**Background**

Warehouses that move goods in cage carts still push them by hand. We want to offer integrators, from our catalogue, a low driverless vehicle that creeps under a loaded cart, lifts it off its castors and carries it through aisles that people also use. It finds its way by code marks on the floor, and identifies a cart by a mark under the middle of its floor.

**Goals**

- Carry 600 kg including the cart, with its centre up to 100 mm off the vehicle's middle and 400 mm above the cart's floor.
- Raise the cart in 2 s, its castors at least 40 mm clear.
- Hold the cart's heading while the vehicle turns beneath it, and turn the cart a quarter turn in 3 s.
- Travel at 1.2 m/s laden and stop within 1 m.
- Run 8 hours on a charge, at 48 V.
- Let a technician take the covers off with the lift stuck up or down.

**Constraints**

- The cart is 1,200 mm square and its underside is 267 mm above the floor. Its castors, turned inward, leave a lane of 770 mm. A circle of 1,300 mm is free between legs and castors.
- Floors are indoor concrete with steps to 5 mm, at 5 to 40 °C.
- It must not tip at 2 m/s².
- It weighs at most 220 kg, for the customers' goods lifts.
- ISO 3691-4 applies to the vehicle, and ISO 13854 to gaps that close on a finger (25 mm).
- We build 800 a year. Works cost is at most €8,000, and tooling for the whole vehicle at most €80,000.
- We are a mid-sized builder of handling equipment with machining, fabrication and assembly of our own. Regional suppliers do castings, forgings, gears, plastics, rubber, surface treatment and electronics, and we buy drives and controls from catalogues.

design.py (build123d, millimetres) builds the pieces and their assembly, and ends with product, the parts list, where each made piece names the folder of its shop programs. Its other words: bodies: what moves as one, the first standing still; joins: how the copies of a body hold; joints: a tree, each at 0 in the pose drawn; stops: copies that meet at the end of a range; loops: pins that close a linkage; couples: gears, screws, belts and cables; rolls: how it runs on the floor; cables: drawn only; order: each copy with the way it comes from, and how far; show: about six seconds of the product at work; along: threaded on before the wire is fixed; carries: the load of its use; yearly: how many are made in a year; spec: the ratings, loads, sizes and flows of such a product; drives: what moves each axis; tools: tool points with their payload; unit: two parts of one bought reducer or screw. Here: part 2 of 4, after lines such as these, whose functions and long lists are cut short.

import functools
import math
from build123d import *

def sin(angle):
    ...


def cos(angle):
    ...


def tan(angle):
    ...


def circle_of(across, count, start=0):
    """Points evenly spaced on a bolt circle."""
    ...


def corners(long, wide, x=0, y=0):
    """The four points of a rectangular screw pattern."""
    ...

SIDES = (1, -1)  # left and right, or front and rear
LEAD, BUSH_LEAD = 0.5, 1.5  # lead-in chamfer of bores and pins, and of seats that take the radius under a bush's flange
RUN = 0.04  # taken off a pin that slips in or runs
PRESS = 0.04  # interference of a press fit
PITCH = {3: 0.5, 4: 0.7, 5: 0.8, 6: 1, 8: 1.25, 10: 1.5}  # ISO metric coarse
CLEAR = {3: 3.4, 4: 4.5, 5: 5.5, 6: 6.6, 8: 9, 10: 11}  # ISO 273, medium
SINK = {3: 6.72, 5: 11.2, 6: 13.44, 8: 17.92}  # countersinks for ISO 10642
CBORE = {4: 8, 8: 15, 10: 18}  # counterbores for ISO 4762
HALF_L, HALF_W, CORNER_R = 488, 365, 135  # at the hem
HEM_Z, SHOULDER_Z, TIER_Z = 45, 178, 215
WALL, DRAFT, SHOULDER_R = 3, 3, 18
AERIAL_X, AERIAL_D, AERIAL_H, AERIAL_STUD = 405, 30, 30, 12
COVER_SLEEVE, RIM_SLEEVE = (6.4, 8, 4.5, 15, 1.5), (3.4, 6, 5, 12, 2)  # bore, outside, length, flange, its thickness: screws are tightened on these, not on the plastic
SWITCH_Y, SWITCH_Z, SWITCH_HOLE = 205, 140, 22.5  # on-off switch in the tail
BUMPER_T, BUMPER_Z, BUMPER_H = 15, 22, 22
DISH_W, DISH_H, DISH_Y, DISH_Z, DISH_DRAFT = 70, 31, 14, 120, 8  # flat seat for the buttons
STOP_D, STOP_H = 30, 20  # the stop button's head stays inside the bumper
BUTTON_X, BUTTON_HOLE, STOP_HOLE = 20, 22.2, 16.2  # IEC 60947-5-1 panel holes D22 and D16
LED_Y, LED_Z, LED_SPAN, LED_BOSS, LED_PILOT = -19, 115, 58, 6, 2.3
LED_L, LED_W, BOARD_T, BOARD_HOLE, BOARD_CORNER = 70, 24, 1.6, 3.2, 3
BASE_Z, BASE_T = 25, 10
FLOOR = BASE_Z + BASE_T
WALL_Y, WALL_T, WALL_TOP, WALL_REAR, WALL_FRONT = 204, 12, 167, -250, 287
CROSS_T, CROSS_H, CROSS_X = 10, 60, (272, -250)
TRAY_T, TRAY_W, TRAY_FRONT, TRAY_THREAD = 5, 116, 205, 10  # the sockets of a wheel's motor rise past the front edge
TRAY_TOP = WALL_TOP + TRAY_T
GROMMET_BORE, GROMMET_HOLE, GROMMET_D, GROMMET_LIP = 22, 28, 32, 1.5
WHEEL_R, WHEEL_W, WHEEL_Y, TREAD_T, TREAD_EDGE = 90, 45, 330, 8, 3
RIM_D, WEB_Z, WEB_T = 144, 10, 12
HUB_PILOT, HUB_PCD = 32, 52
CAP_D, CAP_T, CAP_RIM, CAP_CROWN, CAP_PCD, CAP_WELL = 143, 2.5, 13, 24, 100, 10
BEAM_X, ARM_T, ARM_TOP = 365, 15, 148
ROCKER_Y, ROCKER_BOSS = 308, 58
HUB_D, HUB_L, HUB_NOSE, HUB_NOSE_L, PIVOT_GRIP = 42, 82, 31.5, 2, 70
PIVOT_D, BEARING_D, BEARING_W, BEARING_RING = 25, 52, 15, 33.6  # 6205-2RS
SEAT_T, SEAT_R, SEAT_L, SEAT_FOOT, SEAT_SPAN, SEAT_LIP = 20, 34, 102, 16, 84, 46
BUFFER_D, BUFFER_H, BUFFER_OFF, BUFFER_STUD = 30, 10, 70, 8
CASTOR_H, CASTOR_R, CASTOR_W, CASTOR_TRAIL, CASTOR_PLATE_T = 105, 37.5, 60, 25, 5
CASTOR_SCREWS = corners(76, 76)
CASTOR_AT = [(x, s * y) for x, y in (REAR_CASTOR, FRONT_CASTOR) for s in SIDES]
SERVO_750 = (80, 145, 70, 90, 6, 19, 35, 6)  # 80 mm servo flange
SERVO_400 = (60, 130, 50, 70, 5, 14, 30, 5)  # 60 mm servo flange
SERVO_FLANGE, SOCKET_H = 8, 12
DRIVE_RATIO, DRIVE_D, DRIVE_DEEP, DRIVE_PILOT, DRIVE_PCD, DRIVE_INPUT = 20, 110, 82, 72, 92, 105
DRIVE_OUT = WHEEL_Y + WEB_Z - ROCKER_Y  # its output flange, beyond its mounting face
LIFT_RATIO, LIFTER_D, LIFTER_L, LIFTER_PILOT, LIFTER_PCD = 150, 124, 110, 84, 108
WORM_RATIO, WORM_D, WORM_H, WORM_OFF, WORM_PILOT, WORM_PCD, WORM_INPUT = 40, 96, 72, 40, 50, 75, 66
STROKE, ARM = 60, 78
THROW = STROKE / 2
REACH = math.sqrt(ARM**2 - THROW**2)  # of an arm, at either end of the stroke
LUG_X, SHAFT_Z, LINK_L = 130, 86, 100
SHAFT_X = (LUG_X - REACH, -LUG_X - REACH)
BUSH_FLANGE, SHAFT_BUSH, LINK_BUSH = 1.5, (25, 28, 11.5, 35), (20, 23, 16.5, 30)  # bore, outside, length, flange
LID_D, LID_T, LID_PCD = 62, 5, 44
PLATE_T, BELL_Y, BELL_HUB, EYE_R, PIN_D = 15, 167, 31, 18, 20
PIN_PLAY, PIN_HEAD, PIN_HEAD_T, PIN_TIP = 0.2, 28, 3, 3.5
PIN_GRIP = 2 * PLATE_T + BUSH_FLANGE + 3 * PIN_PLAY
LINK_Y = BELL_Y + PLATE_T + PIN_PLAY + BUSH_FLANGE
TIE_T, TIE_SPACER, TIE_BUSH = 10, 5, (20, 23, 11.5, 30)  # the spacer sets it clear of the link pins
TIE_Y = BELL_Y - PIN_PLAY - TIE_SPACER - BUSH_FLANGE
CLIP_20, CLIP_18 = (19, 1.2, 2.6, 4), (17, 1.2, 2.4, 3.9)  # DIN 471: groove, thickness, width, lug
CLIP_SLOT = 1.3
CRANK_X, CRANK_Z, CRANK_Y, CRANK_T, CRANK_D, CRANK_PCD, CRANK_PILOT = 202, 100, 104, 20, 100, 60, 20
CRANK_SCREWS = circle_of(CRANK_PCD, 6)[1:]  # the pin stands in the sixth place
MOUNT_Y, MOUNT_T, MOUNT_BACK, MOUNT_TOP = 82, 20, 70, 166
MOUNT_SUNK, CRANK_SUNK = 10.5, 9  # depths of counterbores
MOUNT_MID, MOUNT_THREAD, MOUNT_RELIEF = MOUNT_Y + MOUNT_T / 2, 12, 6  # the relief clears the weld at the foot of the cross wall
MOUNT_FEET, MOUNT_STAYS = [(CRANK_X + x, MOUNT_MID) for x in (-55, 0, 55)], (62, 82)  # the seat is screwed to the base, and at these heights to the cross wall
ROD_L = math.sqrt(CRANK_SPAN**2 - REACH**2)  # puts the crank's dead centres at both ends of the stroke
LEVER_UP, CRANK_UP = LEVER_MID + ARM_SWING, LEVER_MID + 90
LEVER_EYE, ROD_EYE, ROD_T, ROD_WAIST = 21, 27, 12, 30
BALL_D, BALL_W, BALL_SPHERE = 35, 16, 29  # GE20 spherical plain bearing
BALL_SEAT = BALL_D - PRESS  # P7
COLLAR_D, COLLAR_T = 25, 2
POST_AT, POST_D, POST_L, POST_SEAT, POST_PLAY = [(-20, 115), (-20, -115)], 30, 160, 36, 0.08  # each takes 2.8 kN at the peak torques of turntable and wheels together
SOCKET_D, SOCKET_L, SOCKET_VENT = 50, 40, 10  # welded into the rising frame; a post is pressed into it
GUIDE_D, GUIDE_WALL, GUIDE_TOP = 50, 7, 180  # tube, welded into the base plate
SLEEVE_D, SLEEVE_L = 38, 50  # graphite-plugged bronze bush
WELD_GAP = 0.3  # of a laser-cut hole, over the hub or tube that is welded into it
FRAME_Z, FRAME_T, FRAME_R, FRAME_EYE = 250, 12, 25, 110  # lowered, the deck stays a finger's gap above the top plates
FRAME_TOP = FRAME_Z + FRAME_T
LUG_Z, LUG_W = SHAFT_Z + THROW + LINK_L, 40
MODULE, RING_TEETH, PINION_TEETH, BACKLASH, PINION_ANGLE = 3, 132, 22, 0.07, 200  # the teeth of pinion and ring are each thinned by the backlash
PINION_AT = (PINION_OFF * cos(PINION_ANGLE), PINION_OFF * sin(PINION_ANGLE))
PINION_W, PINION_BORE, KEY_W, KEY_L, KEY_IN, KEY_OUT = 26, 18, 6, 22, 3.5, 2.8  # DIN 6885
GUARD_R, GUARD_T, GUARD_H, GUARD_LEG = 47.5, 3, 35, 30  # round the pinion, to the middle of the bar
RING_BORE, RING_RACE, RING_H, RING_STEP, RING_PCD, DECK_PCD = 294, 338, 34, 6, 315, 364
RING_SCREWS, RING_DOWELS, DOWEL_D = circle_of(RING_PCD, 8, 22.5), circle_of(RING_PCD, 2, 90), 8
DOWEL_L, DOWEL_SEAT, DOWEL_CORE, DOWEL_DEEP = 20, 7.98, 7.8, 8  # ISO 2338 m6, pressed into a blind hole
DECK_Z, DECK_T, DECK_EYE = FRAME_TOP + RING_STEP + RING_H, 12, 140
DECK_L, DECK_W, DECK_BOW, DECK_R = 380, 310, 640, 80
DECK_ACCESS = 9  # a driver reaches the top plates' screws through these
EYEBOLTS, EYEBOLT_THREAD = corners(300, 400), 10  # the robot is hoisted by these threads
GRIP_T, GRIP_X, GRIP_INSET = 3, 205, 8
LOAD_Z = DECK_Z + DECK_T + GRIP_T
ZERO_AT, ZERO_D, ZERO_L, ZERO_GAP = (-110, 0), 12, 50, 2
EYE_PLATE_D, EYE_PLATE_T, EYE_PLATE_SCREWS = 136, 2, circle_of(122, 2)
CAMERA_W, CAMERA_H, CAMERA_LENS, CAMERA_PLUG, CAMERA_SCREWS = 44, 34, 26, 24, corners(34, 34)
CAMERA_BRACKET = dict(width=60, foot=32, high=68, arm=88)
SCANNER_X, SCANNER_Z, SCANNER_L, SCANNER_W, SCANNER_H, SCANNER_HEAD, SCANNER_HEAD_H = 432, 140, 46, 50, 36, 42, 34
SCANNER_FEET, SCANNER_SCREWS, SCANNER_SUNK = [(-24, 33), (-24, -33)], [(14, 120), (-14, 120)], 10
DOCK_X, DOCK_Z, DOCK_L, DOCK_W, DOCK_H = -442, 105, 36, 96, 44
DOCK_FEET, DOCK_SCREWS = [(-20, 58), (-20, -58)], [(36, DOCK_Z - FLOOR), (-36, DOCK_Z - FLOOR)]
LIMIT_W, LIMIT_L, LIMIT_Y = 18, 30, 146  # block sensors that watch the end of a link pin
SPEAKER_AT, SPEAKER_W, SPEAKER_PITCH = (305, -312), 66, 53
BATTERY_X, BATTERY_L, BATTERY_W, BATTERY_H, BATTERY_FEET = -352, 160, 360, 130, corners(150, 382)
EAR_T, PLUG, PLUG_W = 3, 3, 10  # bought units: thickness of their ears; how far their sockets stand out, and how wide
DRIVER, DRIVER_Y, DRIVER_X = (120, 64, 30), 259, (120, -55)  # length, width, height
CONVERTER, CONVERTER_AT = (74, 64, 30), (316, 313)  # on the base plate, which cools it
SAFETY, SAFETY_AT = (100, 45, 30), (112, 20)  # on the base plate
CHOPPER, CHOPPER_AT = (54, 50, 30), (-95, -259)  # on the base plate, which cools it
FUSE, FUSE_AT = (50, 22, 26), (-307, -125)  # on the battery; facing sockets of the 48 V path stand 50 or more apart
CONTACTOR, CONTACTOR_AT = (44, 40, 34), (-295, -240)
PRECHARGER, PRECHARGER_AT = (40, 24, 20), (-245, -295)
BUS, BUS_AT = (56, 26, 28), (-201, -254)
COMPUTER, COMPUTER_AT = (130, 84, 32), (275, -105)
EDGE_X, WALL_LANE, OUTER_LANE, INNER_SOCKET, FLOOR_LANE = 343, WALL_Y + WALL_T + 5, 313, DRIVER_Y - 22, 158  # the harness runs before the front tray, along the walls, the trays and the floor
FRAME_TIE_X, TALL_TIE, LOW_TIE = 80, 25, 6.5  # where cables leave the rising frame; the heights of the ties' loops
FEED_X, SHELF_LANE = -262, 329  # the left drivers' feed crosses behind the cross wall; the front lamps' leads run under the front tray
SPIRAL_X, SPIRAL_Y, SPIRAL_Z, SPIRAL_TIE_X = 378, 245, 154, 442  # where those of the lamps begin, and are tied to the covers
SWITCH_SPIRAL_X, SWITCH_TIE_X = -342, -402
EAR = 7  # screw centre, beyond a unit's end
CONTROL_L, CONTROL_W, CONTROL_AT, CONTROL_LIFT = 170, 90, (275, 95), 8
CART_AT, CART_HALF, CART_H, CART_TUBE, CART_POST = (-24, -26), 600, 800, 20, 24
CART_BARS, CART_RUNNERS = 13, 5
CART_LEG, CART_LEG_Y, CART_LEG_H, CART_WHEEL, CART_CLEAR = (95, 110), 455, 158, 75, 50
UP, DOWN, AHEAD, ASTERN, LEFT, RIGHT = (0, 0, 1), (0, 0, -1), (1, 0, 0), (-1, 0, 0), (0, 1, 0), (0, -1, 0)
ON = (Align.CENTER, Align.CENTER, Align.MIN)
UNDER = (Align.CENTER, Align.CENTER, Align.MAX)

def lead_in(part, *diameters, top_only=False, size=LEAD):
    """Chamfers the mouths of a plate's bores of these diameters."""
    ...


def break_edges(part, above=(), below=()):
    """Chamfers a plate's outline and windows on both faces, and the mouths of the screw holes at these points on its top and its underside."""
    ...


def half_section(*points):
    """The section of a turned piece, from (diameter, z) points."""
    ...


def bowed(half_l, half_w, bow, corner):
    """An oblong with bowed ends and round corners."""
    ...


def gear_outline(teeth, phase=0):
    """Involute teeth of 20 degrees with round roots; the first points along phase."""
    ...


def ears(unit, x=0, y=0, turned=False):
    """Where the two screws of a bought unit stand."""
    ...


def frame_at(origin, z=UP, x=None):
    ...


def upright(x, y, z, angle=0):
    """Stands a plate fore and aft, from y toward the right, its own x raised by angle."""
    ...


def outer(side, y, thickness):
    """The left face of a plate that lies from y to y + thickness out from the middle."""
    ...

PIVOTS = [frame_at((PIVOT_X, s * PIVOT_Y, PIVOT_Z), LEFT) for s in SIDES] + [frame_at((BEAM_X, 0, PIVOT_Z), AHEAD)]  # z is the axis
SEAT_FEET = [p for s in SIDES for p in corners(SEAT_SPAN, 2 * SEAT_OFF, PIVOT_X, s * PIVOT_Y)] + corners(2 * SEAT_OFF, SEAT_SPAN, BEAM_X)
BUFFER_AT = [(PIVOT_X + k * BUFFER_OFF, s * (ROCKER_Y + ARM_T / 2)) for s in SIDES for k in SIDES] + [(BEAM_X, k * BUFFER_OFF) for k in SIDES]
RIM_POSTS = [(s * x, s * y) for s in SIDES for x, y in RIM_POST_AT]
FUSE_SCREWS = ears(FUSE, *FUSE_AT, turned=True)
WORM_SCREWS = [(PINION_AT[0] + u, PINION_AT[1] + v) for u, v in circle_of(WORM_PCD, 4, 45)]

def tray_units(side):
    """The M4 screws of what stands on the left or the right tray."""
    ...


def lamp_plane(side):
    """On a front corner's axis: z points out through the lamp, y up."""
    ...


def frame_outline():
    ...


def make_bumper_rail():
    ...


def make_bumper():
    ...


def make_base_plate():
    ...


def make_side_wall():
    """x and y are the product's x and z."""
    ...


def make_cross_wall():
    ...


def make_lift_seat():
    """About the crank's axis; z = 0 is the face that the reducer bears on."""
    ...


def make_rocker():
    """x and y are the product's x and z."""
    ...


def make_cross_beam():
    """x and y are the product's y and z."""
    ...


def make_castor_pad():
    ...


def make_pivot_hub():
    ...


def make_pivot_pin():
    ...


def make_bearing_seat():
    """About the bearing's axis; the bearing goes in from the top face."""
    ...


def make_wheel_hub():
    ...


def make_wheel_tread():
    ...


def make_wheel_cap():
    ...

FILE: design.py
def two_eyed(length, eye, waist, bore, thickness, lead=BUSH_LEAD):
    """A flat link with a bore at each end, which is filled from the top face."""
    with BuildPart() as link:
        with BuildSketch() as outline:
            with Locations((0, 0), (length, 0)):
                Circle(eye)
            Rectangle(length, waist, align=(Align.MIN, Align.CENTER))
            fillet([v for v in outline.vertices() if abs(abs(v.Y) - waist / 2) < 0.01], 15)
            with Locations((0, 0), (length, 0)):
                Circle(bore / 2, mode=Mode.SUBTRACT)
        extrude(amount=thickness)
        lead_in(link, bore, top_only=True, size=lead)
    return link.part


def make_lift_link():
    return two_eyed(LINK_L, EYE_R, 26, LINK_BUSH[1], PLATE_T)


def make_tie_rod():
    return two_eyed(2 * LUG_X, EYE_R, 26, TIE_BUSH[1], TIE_T)


def make_connecting_rod():
    return two_eyed(ROD_L, ROD_EYE, ROD_WAIST, BALL_SEAT, ROD_T, LEAD)


def make_link_pin():
    """z = 0 is the underside of the head."""
    with BuildPart() as pin:
        Cylinder(PIN_HEAD / 2, PIN_HEAD_T, align=ON)
        Cylinder((PIN_D - RUN) / 2, PIN_GRIP + PIN_TIP, align=UNDER)
        lead_in(pin, PIN_HEAD, PIN_D - RUN)
        with BuildSketch(Plane.XY.offset(-PIN_GRIP)):
            Circle(PIN_D)
            Circle(CLIP_20[0] / 2, mode=Mode.SUBTRACT)
        extrude(amount=-CLIP_SLOT, mode=Mode.SUBTRACT)
    return pin.part


def make_crank_pin():
    """z = 0 is the face of the crank or lever that it is pressed into."""
    groove = COLLAR_T + BALL_W
    with BuildPart() as pin:
        Cylinder((PIN_D + PRESS) / 2, CRANK_T - 0.5, align=UNDER)
        Cylinder(COLLAR_D / 2, COLLAR_T, align=ON)
        Cylinder((PIN_D - RUN / 2) / 2, groove + PIN_TIP, align=ON)
        lead_in(pin, PIN_D + PRESS, PIN_D - RUN / 2)
        with BuildSketch(Plane.XY.offset(groove)):
            Circle(PIN_D)
            Circle(CLIP_20[0] / 2, mode=Mode.SUBTRACT)
        extrude(amount=CLIP_SLOT, mode=Mode.SUBTRACT)
    return pin.part


def make_crank():
    with BuildPart() as crank:
        Cylinder(CRANK_D / 2, CRANK_T, align=ON)
        Hole(CRANK_PILOT / 2)
        with Locations((THROW, 0)):
            Hole(PIN_D / 2)
        lead_in(crank, CRANK_D, PIN_D)
        with Locations(*[(x, y, CRANK_T) for x, y in CRANK_SCREWS]):
            CounterBoreHole(CLEAR[8] / 2, CBORE[8] / 2, CRANK_SUNK)
    return crank.part


def make_guide_pedestal():
    """z = 0 is its top, where the bush goes in."""
    with BuildPart() as guide:
        Cylinder(GUIDE_D / 2, GUIDE_TOP - BASE_Z, align=UNDER)
        Hole(GUIDE_D / 2 - GUIDE_WALL)
        Hole(SLEEVE_D / 2, SLEEVE_L)
        lead_in(guide, SLEEVE_D, GUIDE_D, GUIDE_D - 2 * GUIDE_WALL)
    return guide.part


def make_post_socket():
    """z = 0 is its mouth, flush with the frame's underside."""
    with BuildPart() as socket:
        Cylinder(SOCKET_D / 2, SOCKET_L, align=ON)
        Cylinder(POST_D / 2, POST_SEAT, align=ON, mode=Mode.SUBTRACT)
        Hole(SOCKET_VENT / 2)
        lead_in(socket, POST_D, SOCKET_D)
    return socket.part


def make_guide_post():
    """z = 0 is the end that is pressed into its socket."""
    with BuildPart() as post:
        Cylinder((POST_D - POST_PLAY) / 2, POST_L, align=UNDER)
        Cylinder((POST_D + PRESS) / 2, POST_SEAT, align=UNDER)
        lead_in(post, POST_D - POST_PLAY, POST_D + PRESS, size=2 * LEAD)
    return post.part


# ======== Rising frame and turntable


def make_rising_frame():
    with BuildPart() as frame:
        with BuildSketch():
            add(frame_outline())
            for d, points in ((FRAME_EYE, [(0, 0)]), (WORM_PILOT, [PINION_AT]), (ZERO_D, [ZERO_AT]), (SOCKET_D + WELD_GAP, POST_AT), (8, RING_SCREWS), (4, EYE_PLATE_SCREWS)):
                with Locations(*points):
                    Circle(d / 2, mode=Mode.SUBTRACT)
        extrude(amount=FRAME_T)
        with Locations(*[(x, y, FRAME_T) for x, y in RING_DOWELS]):
            Hole(DOWEL_SEAT / 2, DOWEL_DEEP)
            Hole(DOWEL_CORE / 2, DOWEL_DEEP + 1)
        lead_in(frame, WORM_PILOT)
        with Locations(*[(x, y, FRAME_T) for x, y in WORM_SCREWS]):
            CounterSinkHole(CLEAR[6] / 2, SINK[6] / 2, counter_sink_angle=90)
    return frame.part


def make_frame_lug():
    with BuildPart() as lug:
        with BuildSketch():
            Circle(LUG_W / 2)
            Rectangle(LUG_W, FRAME_Z - LUG_Z, align=(Align.CENTER, Align.MIN))
            Circle(PIN_D / 2, mode=Mode.SUBTRACT)
        extrude(amount=PLATE_T)
        lead_in(lug, PIN_D)
    return lug.part


def make_pinion():
    with BuildPart() as pinion:
        extrude(gear_outline(PINION_TEETH), amount=PINION_W)
        Hole(PINION_BORE / 2)
        lead_in(pinion, PINION_BORE)
        Box(PINION_BORE / 2 + KEY_OUT, KEY_W, PINION_W, align=(Align.MIN, Align.CENTER, Align.MIN), mode=Mode.SUBTRACT)
    return pinion.part


def make_pinion_guard():
    """A U about the pinion's axis, open toward the ring along +x."""
    with BuildPart() as guard:
        with BuildSketch():
            SlotCenterPoint((GUARD_LEG, 0), (0, 0), 2 * GUARD_R + GUARD_T)
            offset(amount=-GUARD_T, mode=Mode.SUBTRACT)
            split(bisect_by=Plane.YZ.offset(GUARD_LEG), keep=Keep.BOTTOM)
        extrude(amount=GUARD_H)
    return guard.part


def make_camera_plate():
    with BuildPart() as plate:
        with BuildSketch():
            Circle(EYE_PLATE_D / 2)
            for d, points in ((CAMERA_LENS + 1, [(0, 0)]), (CLEAR[3], CAMERA_SCREWS), (CLEAR[4], EYE_PLATE_SCREWS)):
                with Locations(*points):
                    Circle(d / 2, mode=Mode.SUBTRACT)
        extrude(amount=EYE_PLATE_T)
    return plate.part


def make_deck():
    with BuildPart() as deck:
        with BuildSketch():
            add(bowed(DECK_L, DECK_W, DECK_BOW, DECK_R))
            Circle(DECK_EYE / 2, mode=Mode.SUBTRACT)
            with Locations(ZERO_AT):
                Circle(8 / 2, mode=Mode.SUBTRACT)
            with Locations(*RIM_POSTS):
                Circle(DECK_ACCESS / 2, mode=Mode.SUBTRACT)
            with Locations(*EYEBOLTS):
                Circle(EYEBOLT_THREAD / 2, mode=Mode.SUBTRACT)
        extrude(amount=DECK_T)
        with Locations(*[(x, y, DECK_T) for x, y in circle_of(DECK_PCD, 8)]):
            CounterSinkHole(CLEAR[8] / 2, SINK[8] / 2, counter_sink_angle=90)
        mouths = [ZERO_AT, *RIM_POSTS, *EYEBOLTS]
        break_edges(deck, mouths, mouths)
    return deck.part


def make_grip_pad():
    with BuildPart() as pad:
        with BuildSketch() as outline:
            add(bowed(DECK_L - GRIP_INSET, DECK_W - GRIP_INSET, DECK_BOW - GRIP_INSET, DECK_R - GRIP_INSET))
            split(bisect_by=Plane.YZ.offset(GRIP_X), keep=Keep.TOP)
            fillet(outline.vertices().group_by(Axis.X)[0], 10)
        extrude(amount=GRIP_T)
    return pad.part


# ======== Bought units, to their catalogue sizes


def threads(size, points, depth, way=DOWN, pitch=None, male=False):
    """Threads of a bought unit, from these points along way; in a plastic case, female ones are metal inserts."""
    return [{"male": male, "d": size, "pitch": pitch or PITCH[size], "from": list(p), "to": [a + depth * w for a, w in zip(p, way)]} for p in points]


def cut_threads(listed):
    """The plain holes of these threads, as one tool."""
    with BuildPart() as holes:
        for thread in listed:
            start, run = Vector(thread["from"]), Vector(thread["to"]) - Vector(thread["from"])
            with Locations(Plane(start, z_dir=run)):
                Cylinder(thread["d"] / 2, run.length, align=ON)
    return holes.part


def at_height(points, z):
    return [(x, y, z) for x, y in points]


def servo_screws(servo):
    return circle_of(servo[3], 4, 45)


def servo_sockets(servo):
    """The mouths of the power and brake socket and of the encoder socket; both face the tail."""
    return [(s * 11, servo[0] / 2 + SOCKET_H / 2, 8 - servo[1]) for s in SIDES]


def servo_case(servo):
    """Flange, stator, brake and encoder cap; the shaft leaves along z."""
    frame, length, pilot, _, screw, shaft, _, _ = servo
    with BuildPart() as case:
        with BuildSketch():
            RectangleRounded(frame, frame, 5)
            with Locations(*servo_screws(servo)):
                Circle(CLEAR[screw] / 2, mode=Mode.SUBTRACT)
        extrude(amount=-SERVO_FLANGE)
        for start, end, shrink in ((SERVO_FLANGE, 0.58 * length, 0), (0.58 * length, 0.6 * length, 3), (0.6 * length, 0.82 * length, 0), (0.82 * length, length, 1)):
            with BuildSketch(Plane.XY.offset(-start)) as section:
                Rectangle(frame - shrink, frame - shrink)
                chamfer(section.vertices(), 0.33 * frame - shrink / 2)
            extrude(amount=start - end)
        Cylinder(pilot / 2 - RUN / 2, 3, align=ON)
        for x, y, z in servo_sockets(servo):
            with Locations((x, y - 4, z)):
                Box(15, SOCKET_H + 8, 30, align=ON)
        with Locations((0, 0, 3)):
            Cylinder(shaft / 2 + 0.05, length - 10, align=UNDER, mode=Mode.SUBTRACT)
        with Locations((0, 0, -16)):
            Cylinder(0.27 * frame + 0.5, 0.4 * length + 1, align=UNDER, mode=Mode.SUBTRACT)
    return case.part


def servo_rotor(servo):
    frame, length, _, _, _, shaft, out, key = servo
    with BuildPart() as rotor:
        with Locations((0, 0, out)):
            Cylinder(shaft / 2, out + length - 14, align=UNDER)
        with Locations((0, 0, -16.5)):
            Cylinder(0.27 * frame, 0.4 * length, align=UNDER)
        with Locations((0, 0, out - 2)):
            Box(shaft / 2 + 0.4 * key, key, 20, align=(Align.MIN, Align.CENTER, Align.MAX))
    return rotor.part


def reducer_input(servo, length):
    """The keyed sleeve that takes a servo's shaft, and the pinion or worm beyond it; z = 0 is the motor's flange."""
    shaft, out, key = servo[5:]
    with BuildPart() as sleeve:
        with Locations((0, 0, 5)):
            Cylinder(shaft / 2 + 7, out, align=ON)
            Cylinder(8, length - 5, align=ON)
        with Locations((0, 0, out)):
            Cylinder(shaft / 2 + 10, 8)  # its bearing
        Cylinder(shaft / 2, out + 1, align=ON, mode=Mode.SUBTRACT)
        Box(shaft / 2 + 0.5 * key, key, out, align=(Align.MIN, Align.CENTER, Align.MIN), mode=Mode.SUBTRACT)
    return sleeve.part


def reducer_room(servo, length):
    """The room in a reducer's case for the motor's pilot and for its input."""
    with BuildPart() as room:
        Cylinder(servo[2] / 2, 4, align=ON)
        Cylinder(servo[5] / 2 + 7.05, servo[6] + 5.2, align=ON)
        Cylinder(8.05, length + 0.5, align=ON)
        with Locations((0, 0, servo[6])):
            Cylinder(servo[5] / 2 + 10.05, 8.1)
    return room.part


DRIVE_MOTOR = frame_at((DRIVE_INPUT, 0, -DRIVE_DEEP / 2), ASTERN)  # a motor's place on its reducer
LIFT_MOTOR = frame_at((0, 0, -LIFTER_L))
WORM_MOTOR = frame_at((WORM_OFF, WORM_INPUT, -WORM_H / 2), RIGHT, UP)
DRIVE_REACH, LIFT_REACH, WORM_REACH = DRIVE_INPUT - 28, 76, WORM_INPUT + 34  # of each input's pinion or worm, from the motor's flange
LIFTER_OUT = CRANK_Y - MOUNT_Y
PINION_Z = FRAME_T + RING_STEP  # above the worm reducer's face


def motor_threads(place, servo):
    return threads(servo[4], [tuple((place * Pos(x, y)).position) for x, y in servo_screws(servo)], 15, tuple(Plane(place).z_dir))


DRIVE_THREADS = threads(8, at_height(circle_of(DRIVE_PCD, 8, 22.5), 0), 18) + motor_threads(DRIVE_MOTOR, SERVO_750)
DRIVE_OUT_THREADS = threads(6, at_height(circle_of(HUB_PCD, 8), DRIVE_OUT), 16)
LIFTER_THREADS = threads(10, at_height(circle_of(LIFTER_PCD, 6), 0), 19) + motor_threads(LIFT_MOTOR, SERVO_750)
LIFTER_OUT_THREADS = threads(8, at_height(circle_of(CRANK_PCD, 6), LIFTER_OUT), 17)
WORM_THREADS = threads(6, at_height(circle_of(WORM_PCD, 4, 45), 0), 16) + motor_threads(WORM_MOTOR, SERVO_400)
RING_THREADS = threads(8, at_height(circle_of(DECK_PCD, 8), RING_STEP + RING_H), 17)
CAMERA_THREADS = threads(3, at_height(CAMERA_SCREWS, 0), 8)
BATTERY_THREADS = threads(4, [(x - BATTERY_X, y, BATTERY_H) for x, y in FUSE_SCREWS], 8)
DOCK_THREADS = threads(5, [(0, y, 0) for y, _ in DOCK_SCREWS], 12, ASTERN)
LIMIT_THREADS = threads(3, [(LIMIT_W / 2, s * 7, 0) for s in SIDES], 8, ASTERN)


def make_drive_reducer():
    """z = 0 bears on the rocker; the wheel lies toward +z, the motor toward +x."""
    with BuildPart() as case:
        Cylinder(DRIVE_D / 2, DRIVE_DEEP, align=UNDER)
        chamfer(case.edges().group_by(Axis.Z)[0], 4)
        Cylinder(DRIVE_PILOT / 2 - RUN / 2, ARM_T + 4, align=ON)
        with BuildSketch(Plane(DRIVE_MOTOR)):
            RectangleRounded(SERVO_750[0], SERVO_750[0], 5)
        extrude(amount=22)
        with Locations(DRIVE_MOTOR):
            Cylinder(34, DRIVE_INPUT - 20, align=ON)
            add(reducer_room(SERVO_750, DRIVE_REACH), mode=Mode.SUBTRACT)
        with Locations((0, 0, ARM_T + 4)):
            Cylinder(22.55, ARM_T + DRIVE_DEEP - 6, align=UNDER, mode=Mode.SUBTRACT)
        with Locations((0, 0, -DRIVE_DEEP / 2)):
            Cylinder(37, 28.2, mode=Mode.SUBTRACT)
        add(cut_threads(DRIVE_THREADS), mode=Mode.SUBTRACT)
    return case.part


def make_drive_output():
    with BuildPart() as output:
        with Locations((0, 0, DRIVE_OUT)):
            Cylinder(33, DRIVE_OUT - ARM_T - 4.5, align=UNDER)
            Cylinder(22.5, DRIVE_OUT + DRIVE_DEEP - 11, align=UNDER)
            Cylinder((HUB_PILOT - RUN) / 2, 8, align=ON)
        with Locations((0, 0, -DRIVE_DEEP / 2)):
            Cylinder(36, 28)  # crown wheel
            Cylinder(36, 16.1, mode=Mode.SUBTRACT)
            Cylinder(DRIVE_INPUT - DRIVE_REACH - 0.1, 16.1)
        add(cut_threads(DRIVE_OUT_THREADS), mode=Mode.SUBTRACT)
    return output.part


def make_lift_reducer():
    """z = 0 bears on the seat; the crank lies toward +z."""
    with BuildPart() as case:
        Cylinder(LIFTER_D / 2, 26, align=UNDER)
        Cylinder(LIFTER_D / 2 - 5, LIFTER_L - 24, align=UNDER)
        Cylinder(LIFTER_PILOT / 2 - RUN / 2, MOUNT_T, align=ON)
        with BuildSketch(Plane(LIFT_MOTOR)):
            RectangleRounded(SERVO_750[0] + 4, SERVO_750[0] + 4, 5)
        extrude(amount=24)
        with Locations(LIFT_MOTOR):
            add(reducer_room(SERVO_750, LIFT_REACH), mode=Mode.SUBTRACT)
        with Locations((0, 0, MOUNT_T)):
            Cylinder(38.05, MOUNT_T + 30, align=UNDER, mode=Mode.SUBTRACT)
        with Locations((0, 0, -30)):
            Cylinder(48.5, LIFTER_L - 86, align=UNDER, mode=Mode.SUBTRACT)
        add(cut_threads(LIFTER_THREADS), mode=Mode.SUBTRACT)
    return case.part


def make_lift_output():
    with BuildPart() as output:
        with Locations((0, 0, LIFTER_OUT)):
            Cylinder(38, LIFTER_OUT + 31, align=UNDER)
            Cylinder((CRANK_PILOT - RUN) / 2, 6, align=ON)
        with Locations((0, 0, -30.1)):
            Cylinder(48, LIFTER_L - 86.8, align=UNDER)  # planet carrier
        with Locations(LIFT_MOTOR):
            Cylinder(8.05, LIFT_REACH + 0.5, align=ON, mode=Mode.SUBTRACT)
        add(cut_threads(LIFTER_OUT_THREADS), mode=Mode.SUBTRACT)
    return output.part


def make_worm_reducer():
    """z = 0 bears on the frame's underside."""
    with BuildPart() as case:
        Cylinder(WORM_D / 2, WORM_H, align=UNDER)
        chamfer(case.edges().group_by(Axis.Z)[0], 4)
        Cylinder((WORM_PILOT - RUN) / 2, 5, align=ON)
        with BuildSketch(Plane(WORM_MOTOR)):
            RectangleRounded(SERVO_400[0] + 2, SERVO_400[0] + 2, 5)
        extrude(amount=20)
        with Locations(WORM_MOTOR):
            Cylinder(23, WORM_INPUT + 44, align=ON)
            add(reducer_room(SERVO_400, WORM_REACH), mode=Mode.SUBTRACT)
        with Locations((0, 0, 5)):
            Cylinder(13.05, WORM_H - 3, align=UNDER, mode=Mode.SUBTRACT)
        with Locations((0, 0, -WORM_H / 2)):
            Cylinder(36.5, 18.2, mode=Mode.SUBTRACT)
        add(cut_threads(WORM_THREADS), mode=Mode.SUBTRACT)
    return case.part


def make_worm_output():
    groove = PINION_Z + PINION_W
    with BuildPart() as output:
        with Locations((0, 0, PINION_Z)):
            Cylinder(13, PINION_Z + WORM_H - 9, align=UNDER)
            Cylinder((PINION_BORE - RUN / 2) / 2, PINION_W + PIN_TIP, align=ON)
        with Locations((0, 0, -WORM_H / 2)):
            Cylinder(36, 18)  # worm wheel
            Torus(WORM_OFF, 8.1, mode=Mode.SUBTRACT)
        with BuildSketch(Plane.XY.offset(groove)):
            Circle(PINION_BORE)
            Circle(CLIP_18[0] / 2, mode=Mode.SUBTRACT)
        extrude(amount=CLIP_SLOT, mode=Mode.SUBTRACT)
        with BuildSketch(Plane.YZ.offset(PINION_BORE / 2 - KEY_IN)):
            with Locations((0, PINION_Z + PINION_W / 2)):
                SlotOverall(KEY_L, KEY_W, rotation=90)
        extrude(amount=KEY_W, mode=Mode.SUBTRACT)
    return output.part


def make_key():
    with BuildPart() as key:
        with BuildSketch():
            SlotOverall(KEY_L, KEY_W)
        extrude(amount=KEY_W)
    return key.part


def make_slewing_inner():
    with BuildPart() as ring:
        Cylinder(RING_RACE / 2, RING_H, align=ON)
        with Locations((0, 0, (RING_H + RING_STEP) / 2)):
            Torus(RING_RACE / 2, 6)  # the row of balls
        Hole(RING_BORE / 2)
        with Locations(*at_height(RING_SCREWS, RING_H)):
            CounterBoreHole(CLEAR[8] / 2, CBORE[8] / 2, 9)
        with Locations(*RING_DOWELS):
            Cylinder(DOWEL_D / 2, 16, align=ON, mode=Mode.SUBTRACT)
    return ring.part


def make_slewing_outer():
    with BuildPart() as ring:
        with BuildSketch(Plane.XY.offset(RING_STEP)):
            add(gear_outline(RING_TEETH, PINION_ANGLE + 180 / RING_TEETH))
            Circle(RING_RACE / 2 + 0.1, mode=Mode.SUBTRACT)
        extrude(amount=RING_H)
        with Locations((0, 0, (RING_H + RING_STEP) / 2)):
            Torus(RING_RACE / 2, 6.1, mode=Mode.SUBTRACT)
        add(cut_threads(RING_THREADS), mode=Mode.SUBTRACT)
    return ring.part


def make_ring(bore, outside, width):
    """A bearing's ring or a plain sleeve, standing on z = 0."""
    with BuildPart() as ring:
        Cylinder(outside / 2, width, align=ON)
        Hole(bore / 2)
        chamfer(ring.edges().filter_by(GeomType.CIRCLE), 0.3)
    return ring.part


def make_flanged_bush(bore, outside, length, flange, thickness=BUSH_FLANGE):
    """z = 0 is the flange's underside."""
    with BuildPart() as bush:
        Cylinder(outside / 2, length - thickness, align=UNDER)
        chamfer(bush.edges().group_by(Axis.Z)[0], 0.3)
        Cylinder(flange / 2, thickness, align=ON)
        Hole(bore / 2)
    return bush.part


def make_grommet():
    """z = 0 is the underside of the tray that it sits in."""
    with BuildPart() as grommet:
        Cylinder(GROMMET_HOLE / 2, TRAY_T, align=ON)
        with Locations((0, 0, TRAY_T), frame_at((0, 0, 0), DOWN)):
            Cone(GROMMET_D / 2, GROMMET_HOLE / 2, GROMMET_LIP, align=ON)
        Hole(GROMMET_BORE / 2)
    return grommet.part


def make_ball_inner():
    with BuildPart() as ball:
        Sphere(BALL_SPHERE / 2)
        Cylinder(BALL_D / 2, BALL_W, mode=Mode.INTERSECT)
        Hole(PIN_D / 2)
    return ball.part


def make_ball_outer():
    with BuildPart() as race:
        Cylinder(BALL_D / 2, ROD_T)
        Sphere(BALL_SPHERE / 2 + 0.03, mode=Mode.SUBTRACT)
    return race.part


def make_circlip(groove, thickness, width, lug):
    with BuildPart() as clip:
        with BuildSketch():
            with Locations((0, 0.2 * width)):
                Circle(groove / 2 + 0.8 * width)
            Rectangle(11.6, groove / 2 + lug, align=(Align.CENTER, Align.MAX))
            Circle(groove / 2 + lug, mode=Mode.INTERSECT)
            Circle(groove / 2, mode=Mode.SUBTRACT)
            Rectangle(3.6, groove, align=(Align.CENTER, Align.MAX), mode=Mode.SUBTRACT)
            with Locations(*[(s * 3.8, -groove / 2 - 1.3) for s in SIDES]):
                Circle(1, mode=Mode.SUBTRACT)
        extrude(amount=thickness)
    return clip.part


def make_castor_plate():
    """z = 0 bears on the pad."""
    with BuildPart() as plate:
        with BuildSketch():
            RectangleRounded(96, 96, 10)
            with Locations(*CASTOR_SCREWS):
                Circle(CLEAR[8] / 2, mode=Mode.SUBTRACT)
        extrude(amount=-CASTOR_PLATE_T)
        Cylinder(33, 14, align=UNDER)
        Cylinder(10, 22, align=UNDER)  # king pin
        with Locations((0, 0, -22)):
            Cylinder(14, 3, align=UNDER)
    return plate.part


def make_castor_fork():
    axle = (-CASTOR_TRAIL, CASTOR_R - CASTOR_H)
    with BuildPart() as fork:
        with Locations((0, 0, -14.05)):
            Cylinder(33, 13, align=UNDER)
        with BuildSketch(Plane.XZ):  # the leg between the two wheels
            with Locations(axle):
                Circle(15)
            Polygon((-32, -26), (axle[0] - 15, axle[1]), (axle[0] + 12, axle[1] - 9), (26, -26), align=None)
            with Locations(axle):
                Circle(7.55, mode=Mode.SUBTRACT)
        extrude(amount=6, both=True)
        Cylinder(10.05, 22, align=UNDER, mode=Mode.SUBTRACT)
        with Locations((0, 0, -21.95)):
            Cylinder(14.1, 3.2, align=UNDER, mode=Mode.SUBTRACT)
    return fork.part


def make_castor_wheels():
    with BuildPart() as wheels:
        with Locations(*[frame_at((-CASTOR_TRAIL, s * 6.1, CASTOR_R - CASTOR_H), (0, s, 0)) for s in SIDES]):
            Cylinder(CASTOR_R, CASTOR_W / 2 - 6.1, align=ON)
        fillet(wheels.edges().filter_by(GeomType.CIRCLE), 4)
        with Locations(frame_at((-CASTOR_TRAIL, 0, CASTOR_R - CASTOR_H), LEFT)):
            Cylinder(7.5, CASTOR_W + 4)
    return wheels.part


def make_buffer():
    with BuildPart() as buffer:
        Cylinder(BUFFER_D / 2, BUFFER_H, align=ON)
        chamfer(buffer.edges().group_by(Axis.Z)[-1], 1)
        Cylinder(BUFFER_STUD / 2, BASE_T, align=UNDER)
    return buffer.part


def make_battery():
    with BuildPart() as pack:
        with BuildSketch():
            RectangleRounded(BATTERY_L, BATTERY_W, 8)
        extrude(amount=BATTERY_H)
        fillet(pack.edges().group_by(Axis.Z)[-1], 4)
        with BuildSketch():
            with Locations(*BATTERY_FEET):
                RectangleRounded(20, 28, 5)
                Circle(CLEAR[6] / 2, mode=Mode.SUBTRACT)
        extrude(amount=EAR_T)
        with BuildSketch(Plane.XY.offset(BATTERY_H)):  # folded handle
            RectangleRounded(56, 130, 12)
            with Locations((10, 0)):
                RectangleRounded(56, 110, 6, mode=Mode.SUBTRACT)
        extrude(amount=7)
        with Locations(*[(BATTERY_SOCKET_X, s * (BATTERY_SOCKET_Y[s] - 15), BATTERY_H) for s in SIDES]):  # keyed sockets: CAN, converter and on-off switch on the left, the drives on the right
            Box(44, 30, TRAY_TOP + HIGH + 8 - FLOOR - BATTERY_H, align=ON)
        with Locations((-BATTERY_L / 2, 0, CHARGE_Z - FLOOR)):  # charging socket
            Box(2 * PLUG, 4 * DOCK_POLE, 2 * PLUG_W)
        add(cut_threads(BATTERY_THREADS), mode=Mode.SUBTRACT)
    return pack.part


def mouth(size, way, across, z):
    """Where a socket of a boxed unit opens: on the face that looks along way."""
    if way == UP:
        return (across, 0, size[2] + PLUG)
    return (way[0] * (size[0] / 2 + PLUG) if way[0] else across, way[1] * (size[1] / 2 + PLUG) if way[1] else across, z)


BATTERY_SOCKET_X, BATTERY_SOCKET_Y, CHARGE_Z, DOCK_POLE = 51, {1: 135, -1: 45}, 150, 14
LOW, HIGH = 9, 21  # the two rows of sockets on a unit
SOCKETS = {  # of each boxed unit: way, across, height
    DRIVER: [(way, across, z) for way in (AHEAD, ASTERN) for across, z in ((22, LOW), (22, HIGH), (0, HIGH), (-22, LOW), (-22, HIGH))],
    CONVERTER: [(UP, -30, 0), (UP, 30, 0)],
    SAFETY: [(UP, 40, 0)],
    CHOPPER: [(UP, 20, 0)],
    FUSE: [(AHEAD, 0, HIGH), (ASTERN, 0, HIGH)],
    CONTACTOR: [(AHEAD, 12, HIGH), (RIGHT, -14, HIGH), (ASTERN, -12, LOW)],
    PRECHARGER: [(AHEAD, -7, 12), (ASTERN, -7, 12)],
    BUS: [(LEFT, 0, HIGH), (LEFT, 22, HIGH), (LEFT, 22, LOW), (LEFT, 10, LOW), (RIGHT, -22, LOW), (RIGHT, -22, HIGH), (RIGHT, 18, HIGH)],
    COMPUTER: [(AHEAD, 0, HIGH), (LEFT, 45, LOW), (LEFT, 25, LOW), (RIGHT, 50, LOW), (RIGHT, 30, LOW), (ASTERN, -30, HIGH)],
}


def make_unit(size, fins=0):
    """A boxed electric unit with a mounting ear at each end, and keyed sockets."""
    long, wide, high = size
    with BuildPart() as unit:
        with BuildSketch():
            RectangleRounded(long + 4 * EAR - 2, min(wide, 20), 4)
            with Locations(*ears(size)):
                Circle(CLEAR[4] / 2, mode=Mode.SUBTRACT)
        extrude(amount=EAR_T)
        Box(long, wide, high, align=ON)
        chamfer(unit.edges().group_by(Axis.Z)[-1], 2)
        with Locations(*[frame_at(mouth(size, *socket), socket[0]) for socket in SOCKETS[size]]):
            Box(PLUG_W, PLUG_W, PLUG + 2, align=UNDER)
        if fins:
            with Locations((0, 0, high)):
                with GridLocations(0, (wide - 12) / fins, 1, fins):
                    Box(long - 24, 3, 8, mode=Mode.SUBTRACT)
    return unit.part


def make_camera():
    """z = 0 is its front face; the lens has a ring of LEDs round it."""
    with BuildPart() as camera:
        Box(CAMERA_W, CAMERA_W, CAMERA_H, align=UNDER)
        fillet(camera.edges().filter_by(Axis.Z), 3)
        Cylinder(CAMERA_LENS / 2, 18, align=ON)
        with Locations((0, 0, 18)):
            Hole(7, 2)
        with Locations((CAMERA_W / 2, 0, -CAMERA_PLUG)):
            Box(2 * PLUG, PLUG_W, PLUG_W)
        add(cut_threads(CAMERA_THREADS), mode=Mode.SUBTRACT)
    return camera.part


def make_scanner():
    """x = 0 is its back."""
    with BuildPart() as scanner:
        Box(SCANNER_L, SCANNER_W, SCANNER_H, align=(Align.MIN, Align.CENTER, Align.MIN))
        fillet(scanner.edges().filter_by(Axis.Z).group_by(Axis.X)[-1], 12)
        with Locations((SCANNER_L / 2, 0, SCANNER_H)):
            Cone(SCANNER_HEAD / 2 - 3, SCANNER_HEAD / 2, SCANNER_HEAD_H, align=ON)
        fillet(scanner.edges().group_by(Axis.Z)[-1], 5)
        with Locations(*[frame_at((SCANNER_L, y, z + FLOOR - SCANNER_Z), AHEAD) for y, z in SCANNER_SCREWS]):  # it is unscrewed from outside
            CounterBoreHole(CLEAR[4] / 2, CBORE[4] / 2, SCANNER_SUNK)
    return scanner.part


def make_dock_socket():
    """x = 0 is its back."""
    with BuildPart() as socket:
        with BuildSketch(Plane.YZ):
            RectangleRounded(DOCK_W, DOCK_H, 6)
        extrude(amount=-DOCK_L)
        with BuildSketch(Plane.YZ.offset(-DOCK_L)):  # funnel for the charger's plug
            RectangleRounded(DOCK_W - 8, DOCK_H - 8, 8)
        extrude(amount=14, taper=25, mode=Mode.SUBTRACT)
        with Locations(*[frame_at((-DOCK_L, s * DOCK_POLE, 0), ASTERN) for s in SIDES]):
            Hole(5, 28)
        with Locations(frame_at((-DOCK_L, 0, 0), ASTERN)):  # pilot contact, which makes last and breaks first
            Hole(2, 22)
        add(cut_threads(DOCK_THREADS), mode=Mode.SUBTRACT)
    return socket.part


def make_limit_sensor():
    with BuildPart() as sensor:
        Box(LIMIT_W, LIMIT_L, LIMIT_W)
        chamfer(sensor.edges().filter_by(Axis.Y), 1)
        add(cut_threads(LIMIT_THREADS), mode=Mode.SUBTRACT)
    return sensor.part


def make_zero_sensor():
    with BuildPart() as sensor:
        Cylinder(ZERO_D / 2, ZERO_L, align=UNDER)
        chamfer(sensor.edges().filter_by(GeomType.CIRCLE), LEAD)
    return sensor.part

def make_speaker():
    """It faces down, onto z = 0."""
    with BuildPart() as speaker:
        with BuildSketch():
            RectangleRounded(SPEAKER_W, SPEAKER_W, 6)
            with Locations(*corners(SPEAKER_PITCH, SPEAKER_PITCH)):
                Circle(CLEAR[4] / 2, mode=Mode.SUBTRACT)
        extrude(amount=EAR_T)
        revolve(half_section((0, 0), (61, 0), (61, EAR_T), (38, 19), (45, 19), (45, 33), (0, 33)), Axis.Z)
        Cone(27, 8, 12, align=ON, mode=Mode.SUBTRACT)
    return speaker.part


def make_aerial():
    with BuildPart() as aerial:
        Cylinder(AERIAL_D / 2, AERIAL_H, align=ON)
        fillet(aerial.edges().group_by(Axis.Z)[-1], 8)
        Cylinder(AERIAL_STUD / 2, 12, align=UNDER)
    return aerial.part


def make_button_body():
    """z = 0 seats on the panel."""
    with BuildPart() as body:
        revolve(half_section((0, -34), (20, -34), (20, -16), (22, -16), (22, 0), (25, 0), (25, 1.4), (23.4, 2.2), (17.2, 2.2), (17.2, -3.4), (0, -3.4)), Axis.Z)
    return body.part


def make_button_cap():
    with BuildPart() as cap:
        with Locations((0, 0, 2.5)):
            Cylinder(8.57, 2.8, align=UNDER)
    return cap.part


def make_stop_body():
    """z = 0 seats on the panel; its two contact blocks lie behind."""
    with BuildPart() as body:
        revolve(half_section((0, -28), (15.6, -28), (15.6, -9.5), (16, -9.5), (16, 0), (20, 0), (20, 5), (13.3, 5), (13.3, 0), (0, 0)), Axis.Z)
    return body.part


def make_stop_head():
    with BuildPart() as head:
        with Locations((0, 0, STOP_H)):
            Cylinder(STOP_D / 2, STOP_H / 2, align=UNDER)
            fillet(head.edges().group_by(Axis.Z)[-1], 6)
            Cylinder(6.6, STOP_H - 4, align=UNDER)
    return head.part


def make_nut(size, flats, height):
    with BuildPart() as nut:
        with BuildSketch():
            RegularPolygon(flats / 2, 6, major_radius=False)
            Circle(size / 2, mode=Mode.SUBTRACT)
        extrude(amount=height)
    return nut.part


def make_standoff(size, flats, length, stud, depth):
    with BuildPart() as standoff:
        with BuildSketch():
            RegularPolygon(flats / 2, 6, major_radius=False)
        extrude(amount=length)
        Cylinder(size / 2, stud, align=UNDER)
        with Locations((0, 0, length)):
            Hole(size / 2, depth)
    return standoff.part


def make_cable_tie(high):
    """A tie on its adhesive base; the cables run along x."""
    with BuildPart() as tie:
        Box(10, 14, 2, align=ON)
        with BuildSketch(Plane.YZ):
            with Locations((0, 2 + high / 2)):
                RectangleRounded(14, high + 2, 4)
                RectangleRounded(12, high, 3, mode=Mode.SUBTRACT)
        extrude(amount=2, both=True)
    return tie.part


def make_dowel():
    with BuildPart() as dowel:
        Cylinder(DOWEL_D / 2, DOWEL_L, align=ON)
        chamfer(dowel.edges().filter_by(GeomType.CIRCLE), 0.8)
    return dowel.part


HEADS = {  # diameter, height, key
    "ISO4762": {3: (5.5, 3, 2.5), 4: (7, 4, 3), 5: (8.5, 5, 4), 6: (10, 6, 5), 8: (13, 8, 6), 10: (16, 10, 8)},
    "ISO7380": {4: (7.6, 2.2, 2.5), 5: (9.5, 2.75, 3), 6: (10.5, 3.3, 4)},
    "ISO10642": {3: (SINK[3], 0, 2), 5: (SINK[5], 0, 3), 6: (SINK[6], 0, 4), 8: (SINK[8], 0, 5)},
    "TAPPING": {2.9: (5.5, 2.4, 2)},
}


def make_screw(standard, size, length):
    head, high, key = HEADS[standard][size]
    if standard == "ISO10642":
        top = [(size, (size - head) / 2), (head, 0)]
    elif standard == "ISO4762":
        top = [(size, 0), (head, 0), (head, 0.9 * high), (head - 0.2 * high, high)]
    else:
        top = [(size, 0), (head, 0), (head, 0.15 * high), (0.8 * head, 0.65 * high), (0.45 * head, high)]
    with BuildPart() as screw:
        revolve(half_section((0, -length), (0.8 * size, -length), (size, 0.1 * size - length), *top, (0, high)), Axis.Z)
        with BuildSketch(Plane.XY.offset(high)):
            RegularPolygon(key / 2, 6, major_radius=False)
        extrude(amount=-0.6 * key, mode=Mode.SUBTRACT)
    return screw.part


def make_cart():
    """The user's cage cart, a weldment of square tube; z = 0 is the underside of its floor."""
    side, outside = 2 * CART_HALF, 2 * CART_HALF + CART_TUBE
    with BuildPart() as cart:
        with BuildSketch():  # barred floor
            Rectangle(outside, outside)
            with GridLocations(side / (CART_BARS + 1), side / (CART_RUNNERS + 1), CART_BARS + 1, CART_RUNNERS + 1):
                Rectangle(side / (CART_BARS + 1) - CART_TUBE, side / (CART_RUNNERS + 1) - CART_TUBE, mode=Mode.SUBTRACT)
        extrude(amount=CART_TUBE)
        with BuildSketch(Plane.XY.offset(CART_H / 2), Plane.XY.offset(CART_H)):  # middle and top rails
            Rectangle(outside, outside)
            Rectangle(side - CART_TUBE, side - CART_TUBE, mode=Mode.SUBTRACT)
        extrude(amount=CART_TUBE)
        with Locations(*corners(side, side)):
            Box(CART_POST, CART_POST, CART_H + CART_TUBE, align=ON)
        long, wide = CART_LEG
        for x, y in CART_LEGS:
            s = math.copysign(1, y)
            with BuildSketch(Plane.YZ.offset(x)):  # plate legs
                shape = [(-wide / 2, 0), (-wide / 2, -0.6 * CART_LEG_H), (-wide / 4, -CART_LEG_H), (wide / 2 + 22, -CART_LEG_H), (wide / 2 + 22, 20 - CART_LEG_H), (wide / 2, -0.45 * CART_LEG_H), (wide / 2, 0)]
                Polygon(*[(y + s * u, z) for u, z in shape[:: int(s)]], align=None)
            extrude(amount=long / 2, both=True)
    return cart.part


CART_LEGS = corners(2 * CART_HALF + CART_TUBE - CART_LEG[0], 2 * CART_LEG_Y)


def make_cart_castor():
    drop = LOAD_Z - CART_LEG_H - CART_CLEAR - CART_WHEEL / 2
    with BuildPart() as castor:
        with Locations(*[frame_at((-22, s * 10, -drop), (0, s, 0)) for s in SIDES]):
            Cylinder(CART_WHEEL / 2, 28, align=ON)
        fillet(castor.edges().filter_by(GeomType.CIRCLE), 5)
        Cylinder(30, 14, align=UNDER)
        with BuildSketch(Plane.XZ):
            Polygon((24, -14), (-28, -14), (-36, -drop - 10), (-10, -drop - 10), align=None)
        extrude(amount=10, both=True)
    return castor.part


# ======== Where the pieces stand

HERE = Location((0, 0, 0))
ENDS = [HERE, Location((0, 0, 0), (0, 0, 180))]  # front and rear
LAMPS = [end * Location(lamp_plane(side)) for end in ENDS for side in (-1, 1)]  # the buttons' lamp, then the stop button's, at each end
BUTTONS = [lamp * Pos(s * BUTTON_X, DISH_Y, DISH_Z) for lamp in LAMPS[::2] for s in SIDES]
STOPS = [lamp * Pos(0, DISH_Y, DISH_Z) for lamp in LAMPS[1::2]]
LED_BOARDS = [lamp * Pos(0, LED_Y, LED_Z - BOARD_T) for lamp in LAMPS]
FLIP = Location((0, 0, 0), (180, 0, 0))
DRIVES = [frame_at((0, s * ROCKER_Y, WHEEL_R), (0, s, 0)) for s in SIDES]
DRIVE_MOTORS = [drive * DRIVE_MOTOR * Rot(0, 0, 90 * s) for drive, s in zip(DRIVES, SIDES)]  # sockets up
WHEELS = [drive * Pos(0, 0, WHEEL_Y - ROCKER_Y) for drive in DRIVES]
PIVOT_ENDS = [pivot * turn for pivot in PIVOTS for turn in (HERE, FLIP)]
SEATS = [frame_at(tuple((end * Pos(0, 0, HUB_L / 2 + SEAT_T)).position), tuple(-Plane(end).z_dir), tuple(Plane(end).z_dir.cross(Vector(UP)))) for end in PIVOT_ENDS]
CASTORS = [Location((x, y, CASTOR_H)) for x, y in CASTOR_AT]
JOURNALS = [frame_at((x, s * WALL_Y, SHAFT_Z), (0, s, 0), UP) for x in SHAFT_X for s in SIDES]  # z points outward
LID_SCREWS = circle_of(LID_PCD, 3)
ELBOWS = [(x + REACH, s) for x in SHAFT_X for s in SIDES]  # x and side of the four links
LINKS = [frame_at((x, s * (LINK_Y + PLATE_T), SHAFT_Z + THROW), (0, -s, 0), UP) for x, s in ELBOWS]
TIE_X, TIE_Z = [x - THROW for x in SHAFT_X], SHAFT_Z + REACH
TIE = upright(TIE_X[1], TIE_T - TIE_Y, TIE_Z)
EYES = [link * Pos(x, 0, PLATE_T) for x in (0, LINK_L) for link in LINKS] + [TIE * Pos(x, 0, TIE_T) for x in (2 * LUG_X, 0)]  # lower, upper, tie rod
PINS = [eye * Pos(0, 0, -thickness - PIN_PLAY) * FLIP for eye, thickness in zip(EYES, [PLATE_T] * 8 + [TIE_T] * 2)]
LIFTER = frame_at((CRANK_X, MOUNT_Y, CRANK_Z), LEFT)
LIFTER_MOTOR = LIFTER * LIFT_MOTOR * Rot(0, 0, 180)
CRANK_TURN = LIFTER * Rot(0, 0, -CRANK_UP)
CRANK = CRANK_TURN * Pos(0, 0, LIFTER_OUT)
LEVER = frame_at((SHAFT_X[0], CRANK_Y, SHAFT_Z), LEFT) * Rot(0, 0, -LEVER_UP)
ROD_PINS = [CRANK * Pos(THROW, 0, CRANK_T), LEVER * Pos(ARM, 0, CRANK_T)]
ROD_EYES = [pin * Pos(0, 0, COLLAR_T + BALL_W / 2) for pin in ROD_PINS]
GUIDES = [Location((x, y, GUIDE_TOP)) for x, y in POST_AT]
WORM = Location((*PINION_AT, FRAME_Z))
WORM_TURN = WORM * Rot(0, 0, PINION_ANGLE - 180)
TURN_MOTOR = WORM * WORM_MOTOR
CAMERAS = [Location((0, 0, FLOOR + CAMERA_BRACKET["high"])) * FLIP, Location((0, 0, FRAME_TOP))]
DRIVERS = [Location((x, s * DRIVER_Y, TRAY_TOP)) for x in DRIVER_X for s in SIDES]
UNITS = {unit: Location((*at, z), (0, 0, turn)) for unit, at, z, turn in (
    (CONTACTOR, CONTACTOR_AT, TRAY_TOP, 90), (BUS, BUS_AT, TRAY_TOP, 90), (PRECHARGER, PRECHARGER_AT, TRAY_TOP, 0), (COMPUTER, COMPUTER_AT, TRAY_TOP, 90),
    (CONVERTER, CONVERTER_AT, FLOOR, 0), (SAFETY, SAFETY_AT, FLOOR, 90), (CHOPPER, CHOPPER_AT, FLOOR, 90), (FUSE, FUSE_AT, FLOOR + BATTERY_H, 90))}
UNIT_SCREWS = tray_units(1) + tray_units(-1) + ears(COMPUTER, *COMPUTER_AT, turned=True)
MAIN_SWITCH = frame_at(((SWITCH_Z - HEM_Z) * tan(DRAFT) - HALF_L, SWITCH_Y, SWITCH_Z), (-cos(DRAFT), 0, sin(DRAFT)))
TALL_TIES = [  # what each is stuck to, and where
    *[("Rising frame-1", frame_at((FRAME_TIE_X, y, FRAME_Z), DOWN)) for y in (0, 40)],
    *[(f"{tray} tray-1", Location((TRAY_FRONT - 6, s * (DRIVER_Y + across), TRAY_TOP))) for tray, s in zip(("Left", "Right"), SIDES) for across in (0, 22)],
    *[("Left tray-1", Location((WALL_REAR + 25, DRIVER_Y + across, TRAY_TOP))) for across in (-22, 0, 22)],
    *[("Right tray-1", Location((s * 125, -OUTER_LANE, TRAY_TOP))) for s in SIDES],
    *[("Base plate-1", frame_at((FEED_X, y, FLOOR), UP, LEFT)) for y in (-160, 0, 160)],
]
LOW_TIES = [
    *[("Base plate-1", Location((x, FLOOR_LANE, FLOOR))) for x in (-10, 170)],
    *[(f"Side wall-{k}", frame_at((x, s * (WALL_Y + WALL_T), z), (0, s, 0))) for k, s, z in ((1, 1, 155), (2, -1, 142)) for x in (-240, -170, 20, 140)],
    *[("Left tray-1", Location((s * 125, OUTER_LANE, TRAY_TOP))) for s in SIDES],
    *[("Front tray-1", frame_at((SHELF_LANE, y, WALL_TOP), DOWN, LEFT)) for y in (208, -30, -208)],
    *[(f"{end} cover-1", frame_at((way * SPIRAL_TIE_X, s * SPIRAL_Y, SHOULDER_Z - WALL), DOWN)) for end, way in zip(("Front", "Rear"), SIDES) for s in SIDES],
    ("Rear cover-1", frame_at((SWITCH_TIE_X, SWITCH_Y, SHOULDER_Z - WALL), DOWN)),
]
ZERO_TIP = DECK_Z - HEADS["ISO4762"][8][1] - ZERO_GAP


def on(place, points, z=0):
    """Places at these points of another place's plan."""
    return [place * Pos(x, y, z) for x, y in points]


def under(place, points, z=0):
    return [spot * FLIP for spot in on(place, points, z)]


def through_bracket(place, holes):
    """Places for screws that go through a bracket's upright toward its foot's side, or the other way if flipped."""
    return [place * frame_at((0, y, z), AHEAD) for y, z in holes]


# Socket caps are of class 12.9, the others of 10.9. Every metal thread takes medium thread-locker; those on plastic and boards are only snugged.
SCREWS = {  # standard, size, length
    "Seat screw": ("ISO4762", 8, 25), "Castor screw": ("ISO4762", 8, 16), "Reducer screw": ("ISO4762", 8, 30), "Motor screw": ("ISO4762", 6, 20),
    "Wheel screw": ("ISO4762", 6, 25), "Cap screw": ("ISO7380", 4, 10), "Lid screw": ("ISO10642", 5, 16), "Lift seat screw": ("ISO4762", 10, 25),
    "Crank screw": ("ISO4762", 8, 25), "Lift foot screw": ("ISO10642", 8, 20), "Lift stay screw": ("ISO4762", 8, 20), "Worm screw": ("ISO10642", 6, 25),
    "Turn motor screw": ("ISO4762", 5, 20), "Ring screw": ("ISO4762", 8, 35), "Deck screw": ("ISO10642", 8, 25), "Zero flag": ("ISO4762", 8, 12),
    "Camera screw": ("ISO4762", 3, 8), "Camera plate screw": ("ISO4762", 4, 10), "Bracket screw": ("ISO4762", 5, 12), "Scanner screw": ("ISO4762", 4, 40),
    "Dock screw": ("ISO7380", 5, 12), "Limit screw": ("ISO4762", 3, 8), "Tray screw": ("ISO4762", 5, 12), "Unit screw": ("ISO4762", 4, 8),
    "Battery screw": ("ISO4762", 6, 12), "Speaker screw": ("ISO4762", 4, 10), "Rim screw": ("ISO10642", 3, 16), "Cover screw": ("ISO7380", 6, 16),
    "Board screw": ("ISO4762", 3, 6), "Lamp screw": ("TAPPING", 2.9, 9.5),
}
STANDOFFS = {"Cover pillar": (6, 13, SHOULDER_Z - WALL - FLOOR, 10, 14), "Rim post": (3, 5.5, TIER_Z - RIM_SLEEVE[2] - TRAY_TOP, TRAY_T, 10), "Board post": (3, 5.5, CONTROL_LIFT, TRAY_T, 5)}  # thread, flats, length, stud, depth

if __name__ == "__main__":
    screw = {name: make_screw(*sizes) for name, sizes in SCREWS.items()}
    standoff = {name: make_standoff(*sizes) for name, sizes in STANDOFFS.items()}
    servo_750, rotor_750 = servo_case(SERVO_750), servo_rotor(SERVO_750)
    clip_20 = make_circlip(*CLIP_20)

    def copies(piece, places):
        return [place * piece for place in places]

    assembly = Compound(children=[
        Location((0, 0, BASE_Z)) * make_base_plate(),  # Base plate-1
        *copies(make_side_wall(), [upright(0, outer(s, WALL_Y, WALL_T), 0) for s in SIDES]),  # Side wall
        *copies(make_cross_wall(), [frame_at((x, 0, FLOOR), AHEAD) for x in CROSS_X]),  # Cross wall
        LIFTER * Rot(0, 0, 180) * make_lift_seat(),  # Lift seat-1
        *copies(screw["Lift foot screw"], under(HERE, MOUNT_FEET, BASE_Z)),  # Lift foot screw
        *copies(screw["Lift stay screw"], [frame_at((CROSS_X[0] + CROSS_T, MOUNT_MID, z), AHEAD) for z in MOUNT_STAYS]),  # Lift stay screw
        *copies(make_bumper_rail(), [end * Pos(0, 0, BASE_Z) for end in ENDS]),  # Bumper rail
        *copies(make_bumper(), [end * Pos(0, 0, BUMPER_Z) for end in ENDS]),  # Bumper
        *copies(make_buffer(), on(HERE, BUFFER_AT, FLOOR)),  # Buffer
        *copies(make_rocker(), [upright(0, outer(s, ROCKER_Y, ARM_T), 0) for s in SIDES]),  # Rocker
        frame_at((BEAM_X - ARM_T / 2, 0, 0), AHEAD) * make_cross_beam(),  # Cross beam-1
        *copies(make_castor_pad(), CASTORS),  # Castor pad
        *copies(make_pivot_hub(), PIVOTS),  # Pivot hub
        *copies(make_pivot_pin(), PIVOTS),  # Pivot pin
        *copies(make_ring(PIVOT_D, BEARING_RING, BEARING_W), [end * Pos(0, 0, HUB_L / 2) for end in PIVOT_ENDS]),  # Bearing inner ring
        *copies(make_ring(BEARING_RING + 0.2, BEARING_D, BEARING_W), [end * Pos(0, 0, HUB_L / 2) for end in PIVOT_ENDS]),  # Bearing outer ring
        *copies(make_bearing_seat(), SEATS),  # Bearing seat
        *copies(screw["Seat screw"], on(HERE, SEAT_FEET, FLOOR + SEAT_FOOT)),  # Seat screw
        *copies(make_castor_plate(), CASTORS),  # Castor plate
        *copies(make_castor_fork(), CASTORS),  # Castor fork
        *copies(make_castor_wheels(), CASTORS),  # Castor wheels
        *copies(screw["Castor screw"], [p for castor in CASTORS for p in under(castor, CASTOR_SCREWS, -CASTOR_PLATE_T)]),  # Castor screw
        *copies(make_drive_reducer(), DRIVES),  # Drive reducer
        *copies(make_drive_output(), DRIVES),  # Drive output
        *copies(reducer_input(SERVO_750, DRIVE_REACH), DRIVE_MOTORS),  # Drive input
        *copies(servo_750, DRIVE_MOTORS + [LIFTER_MOTOR]),  # Servo motor
        *copies(rotor_750, DRIVE_MOTORS + [LIFTER_MOTOR]),  # Servo rotor
        *copies(screw["Motor screw"], [p for motor in DRIVE_MOTORS + [LIFTER_MOTOR] for p in under(motor, servo_screws(SERVO_750), -SERVO_FLANGE)]),  # Motor screw
        *copies(screw["Reducer screw"], [p for drive in DRIVES for p in on(drive, circle_of(DRIVE_PCD, 8, 22.5), ARM_T)]),  # Reducer screw
        *copies(make_wheel_hub(), WHEELS),  # Wheel hub
        *copies(make_wheel_tread(), WHEELS),  # Wheel tread
        *copies(screw["Wheel screw"], [p for wheel in WHEELS for p in on(wheel, circle_of(HUB_PCD, 8), WEB_Z + WEB_T)]),  # Wheel screw
        *copies(make_wheel_cap(), [wheel * Pos(0, 0, WEB_Z + WEB_T) for wheel in WHEELS]),  # Wheel cap
        *copies(screw["Cap screw"], [p for wheel in WHEELS for p in on(wheel, circle_of(CAP_PCD, 3, 90), WEB_Z + WEB_T + CAP_T)]),  # Cap screw
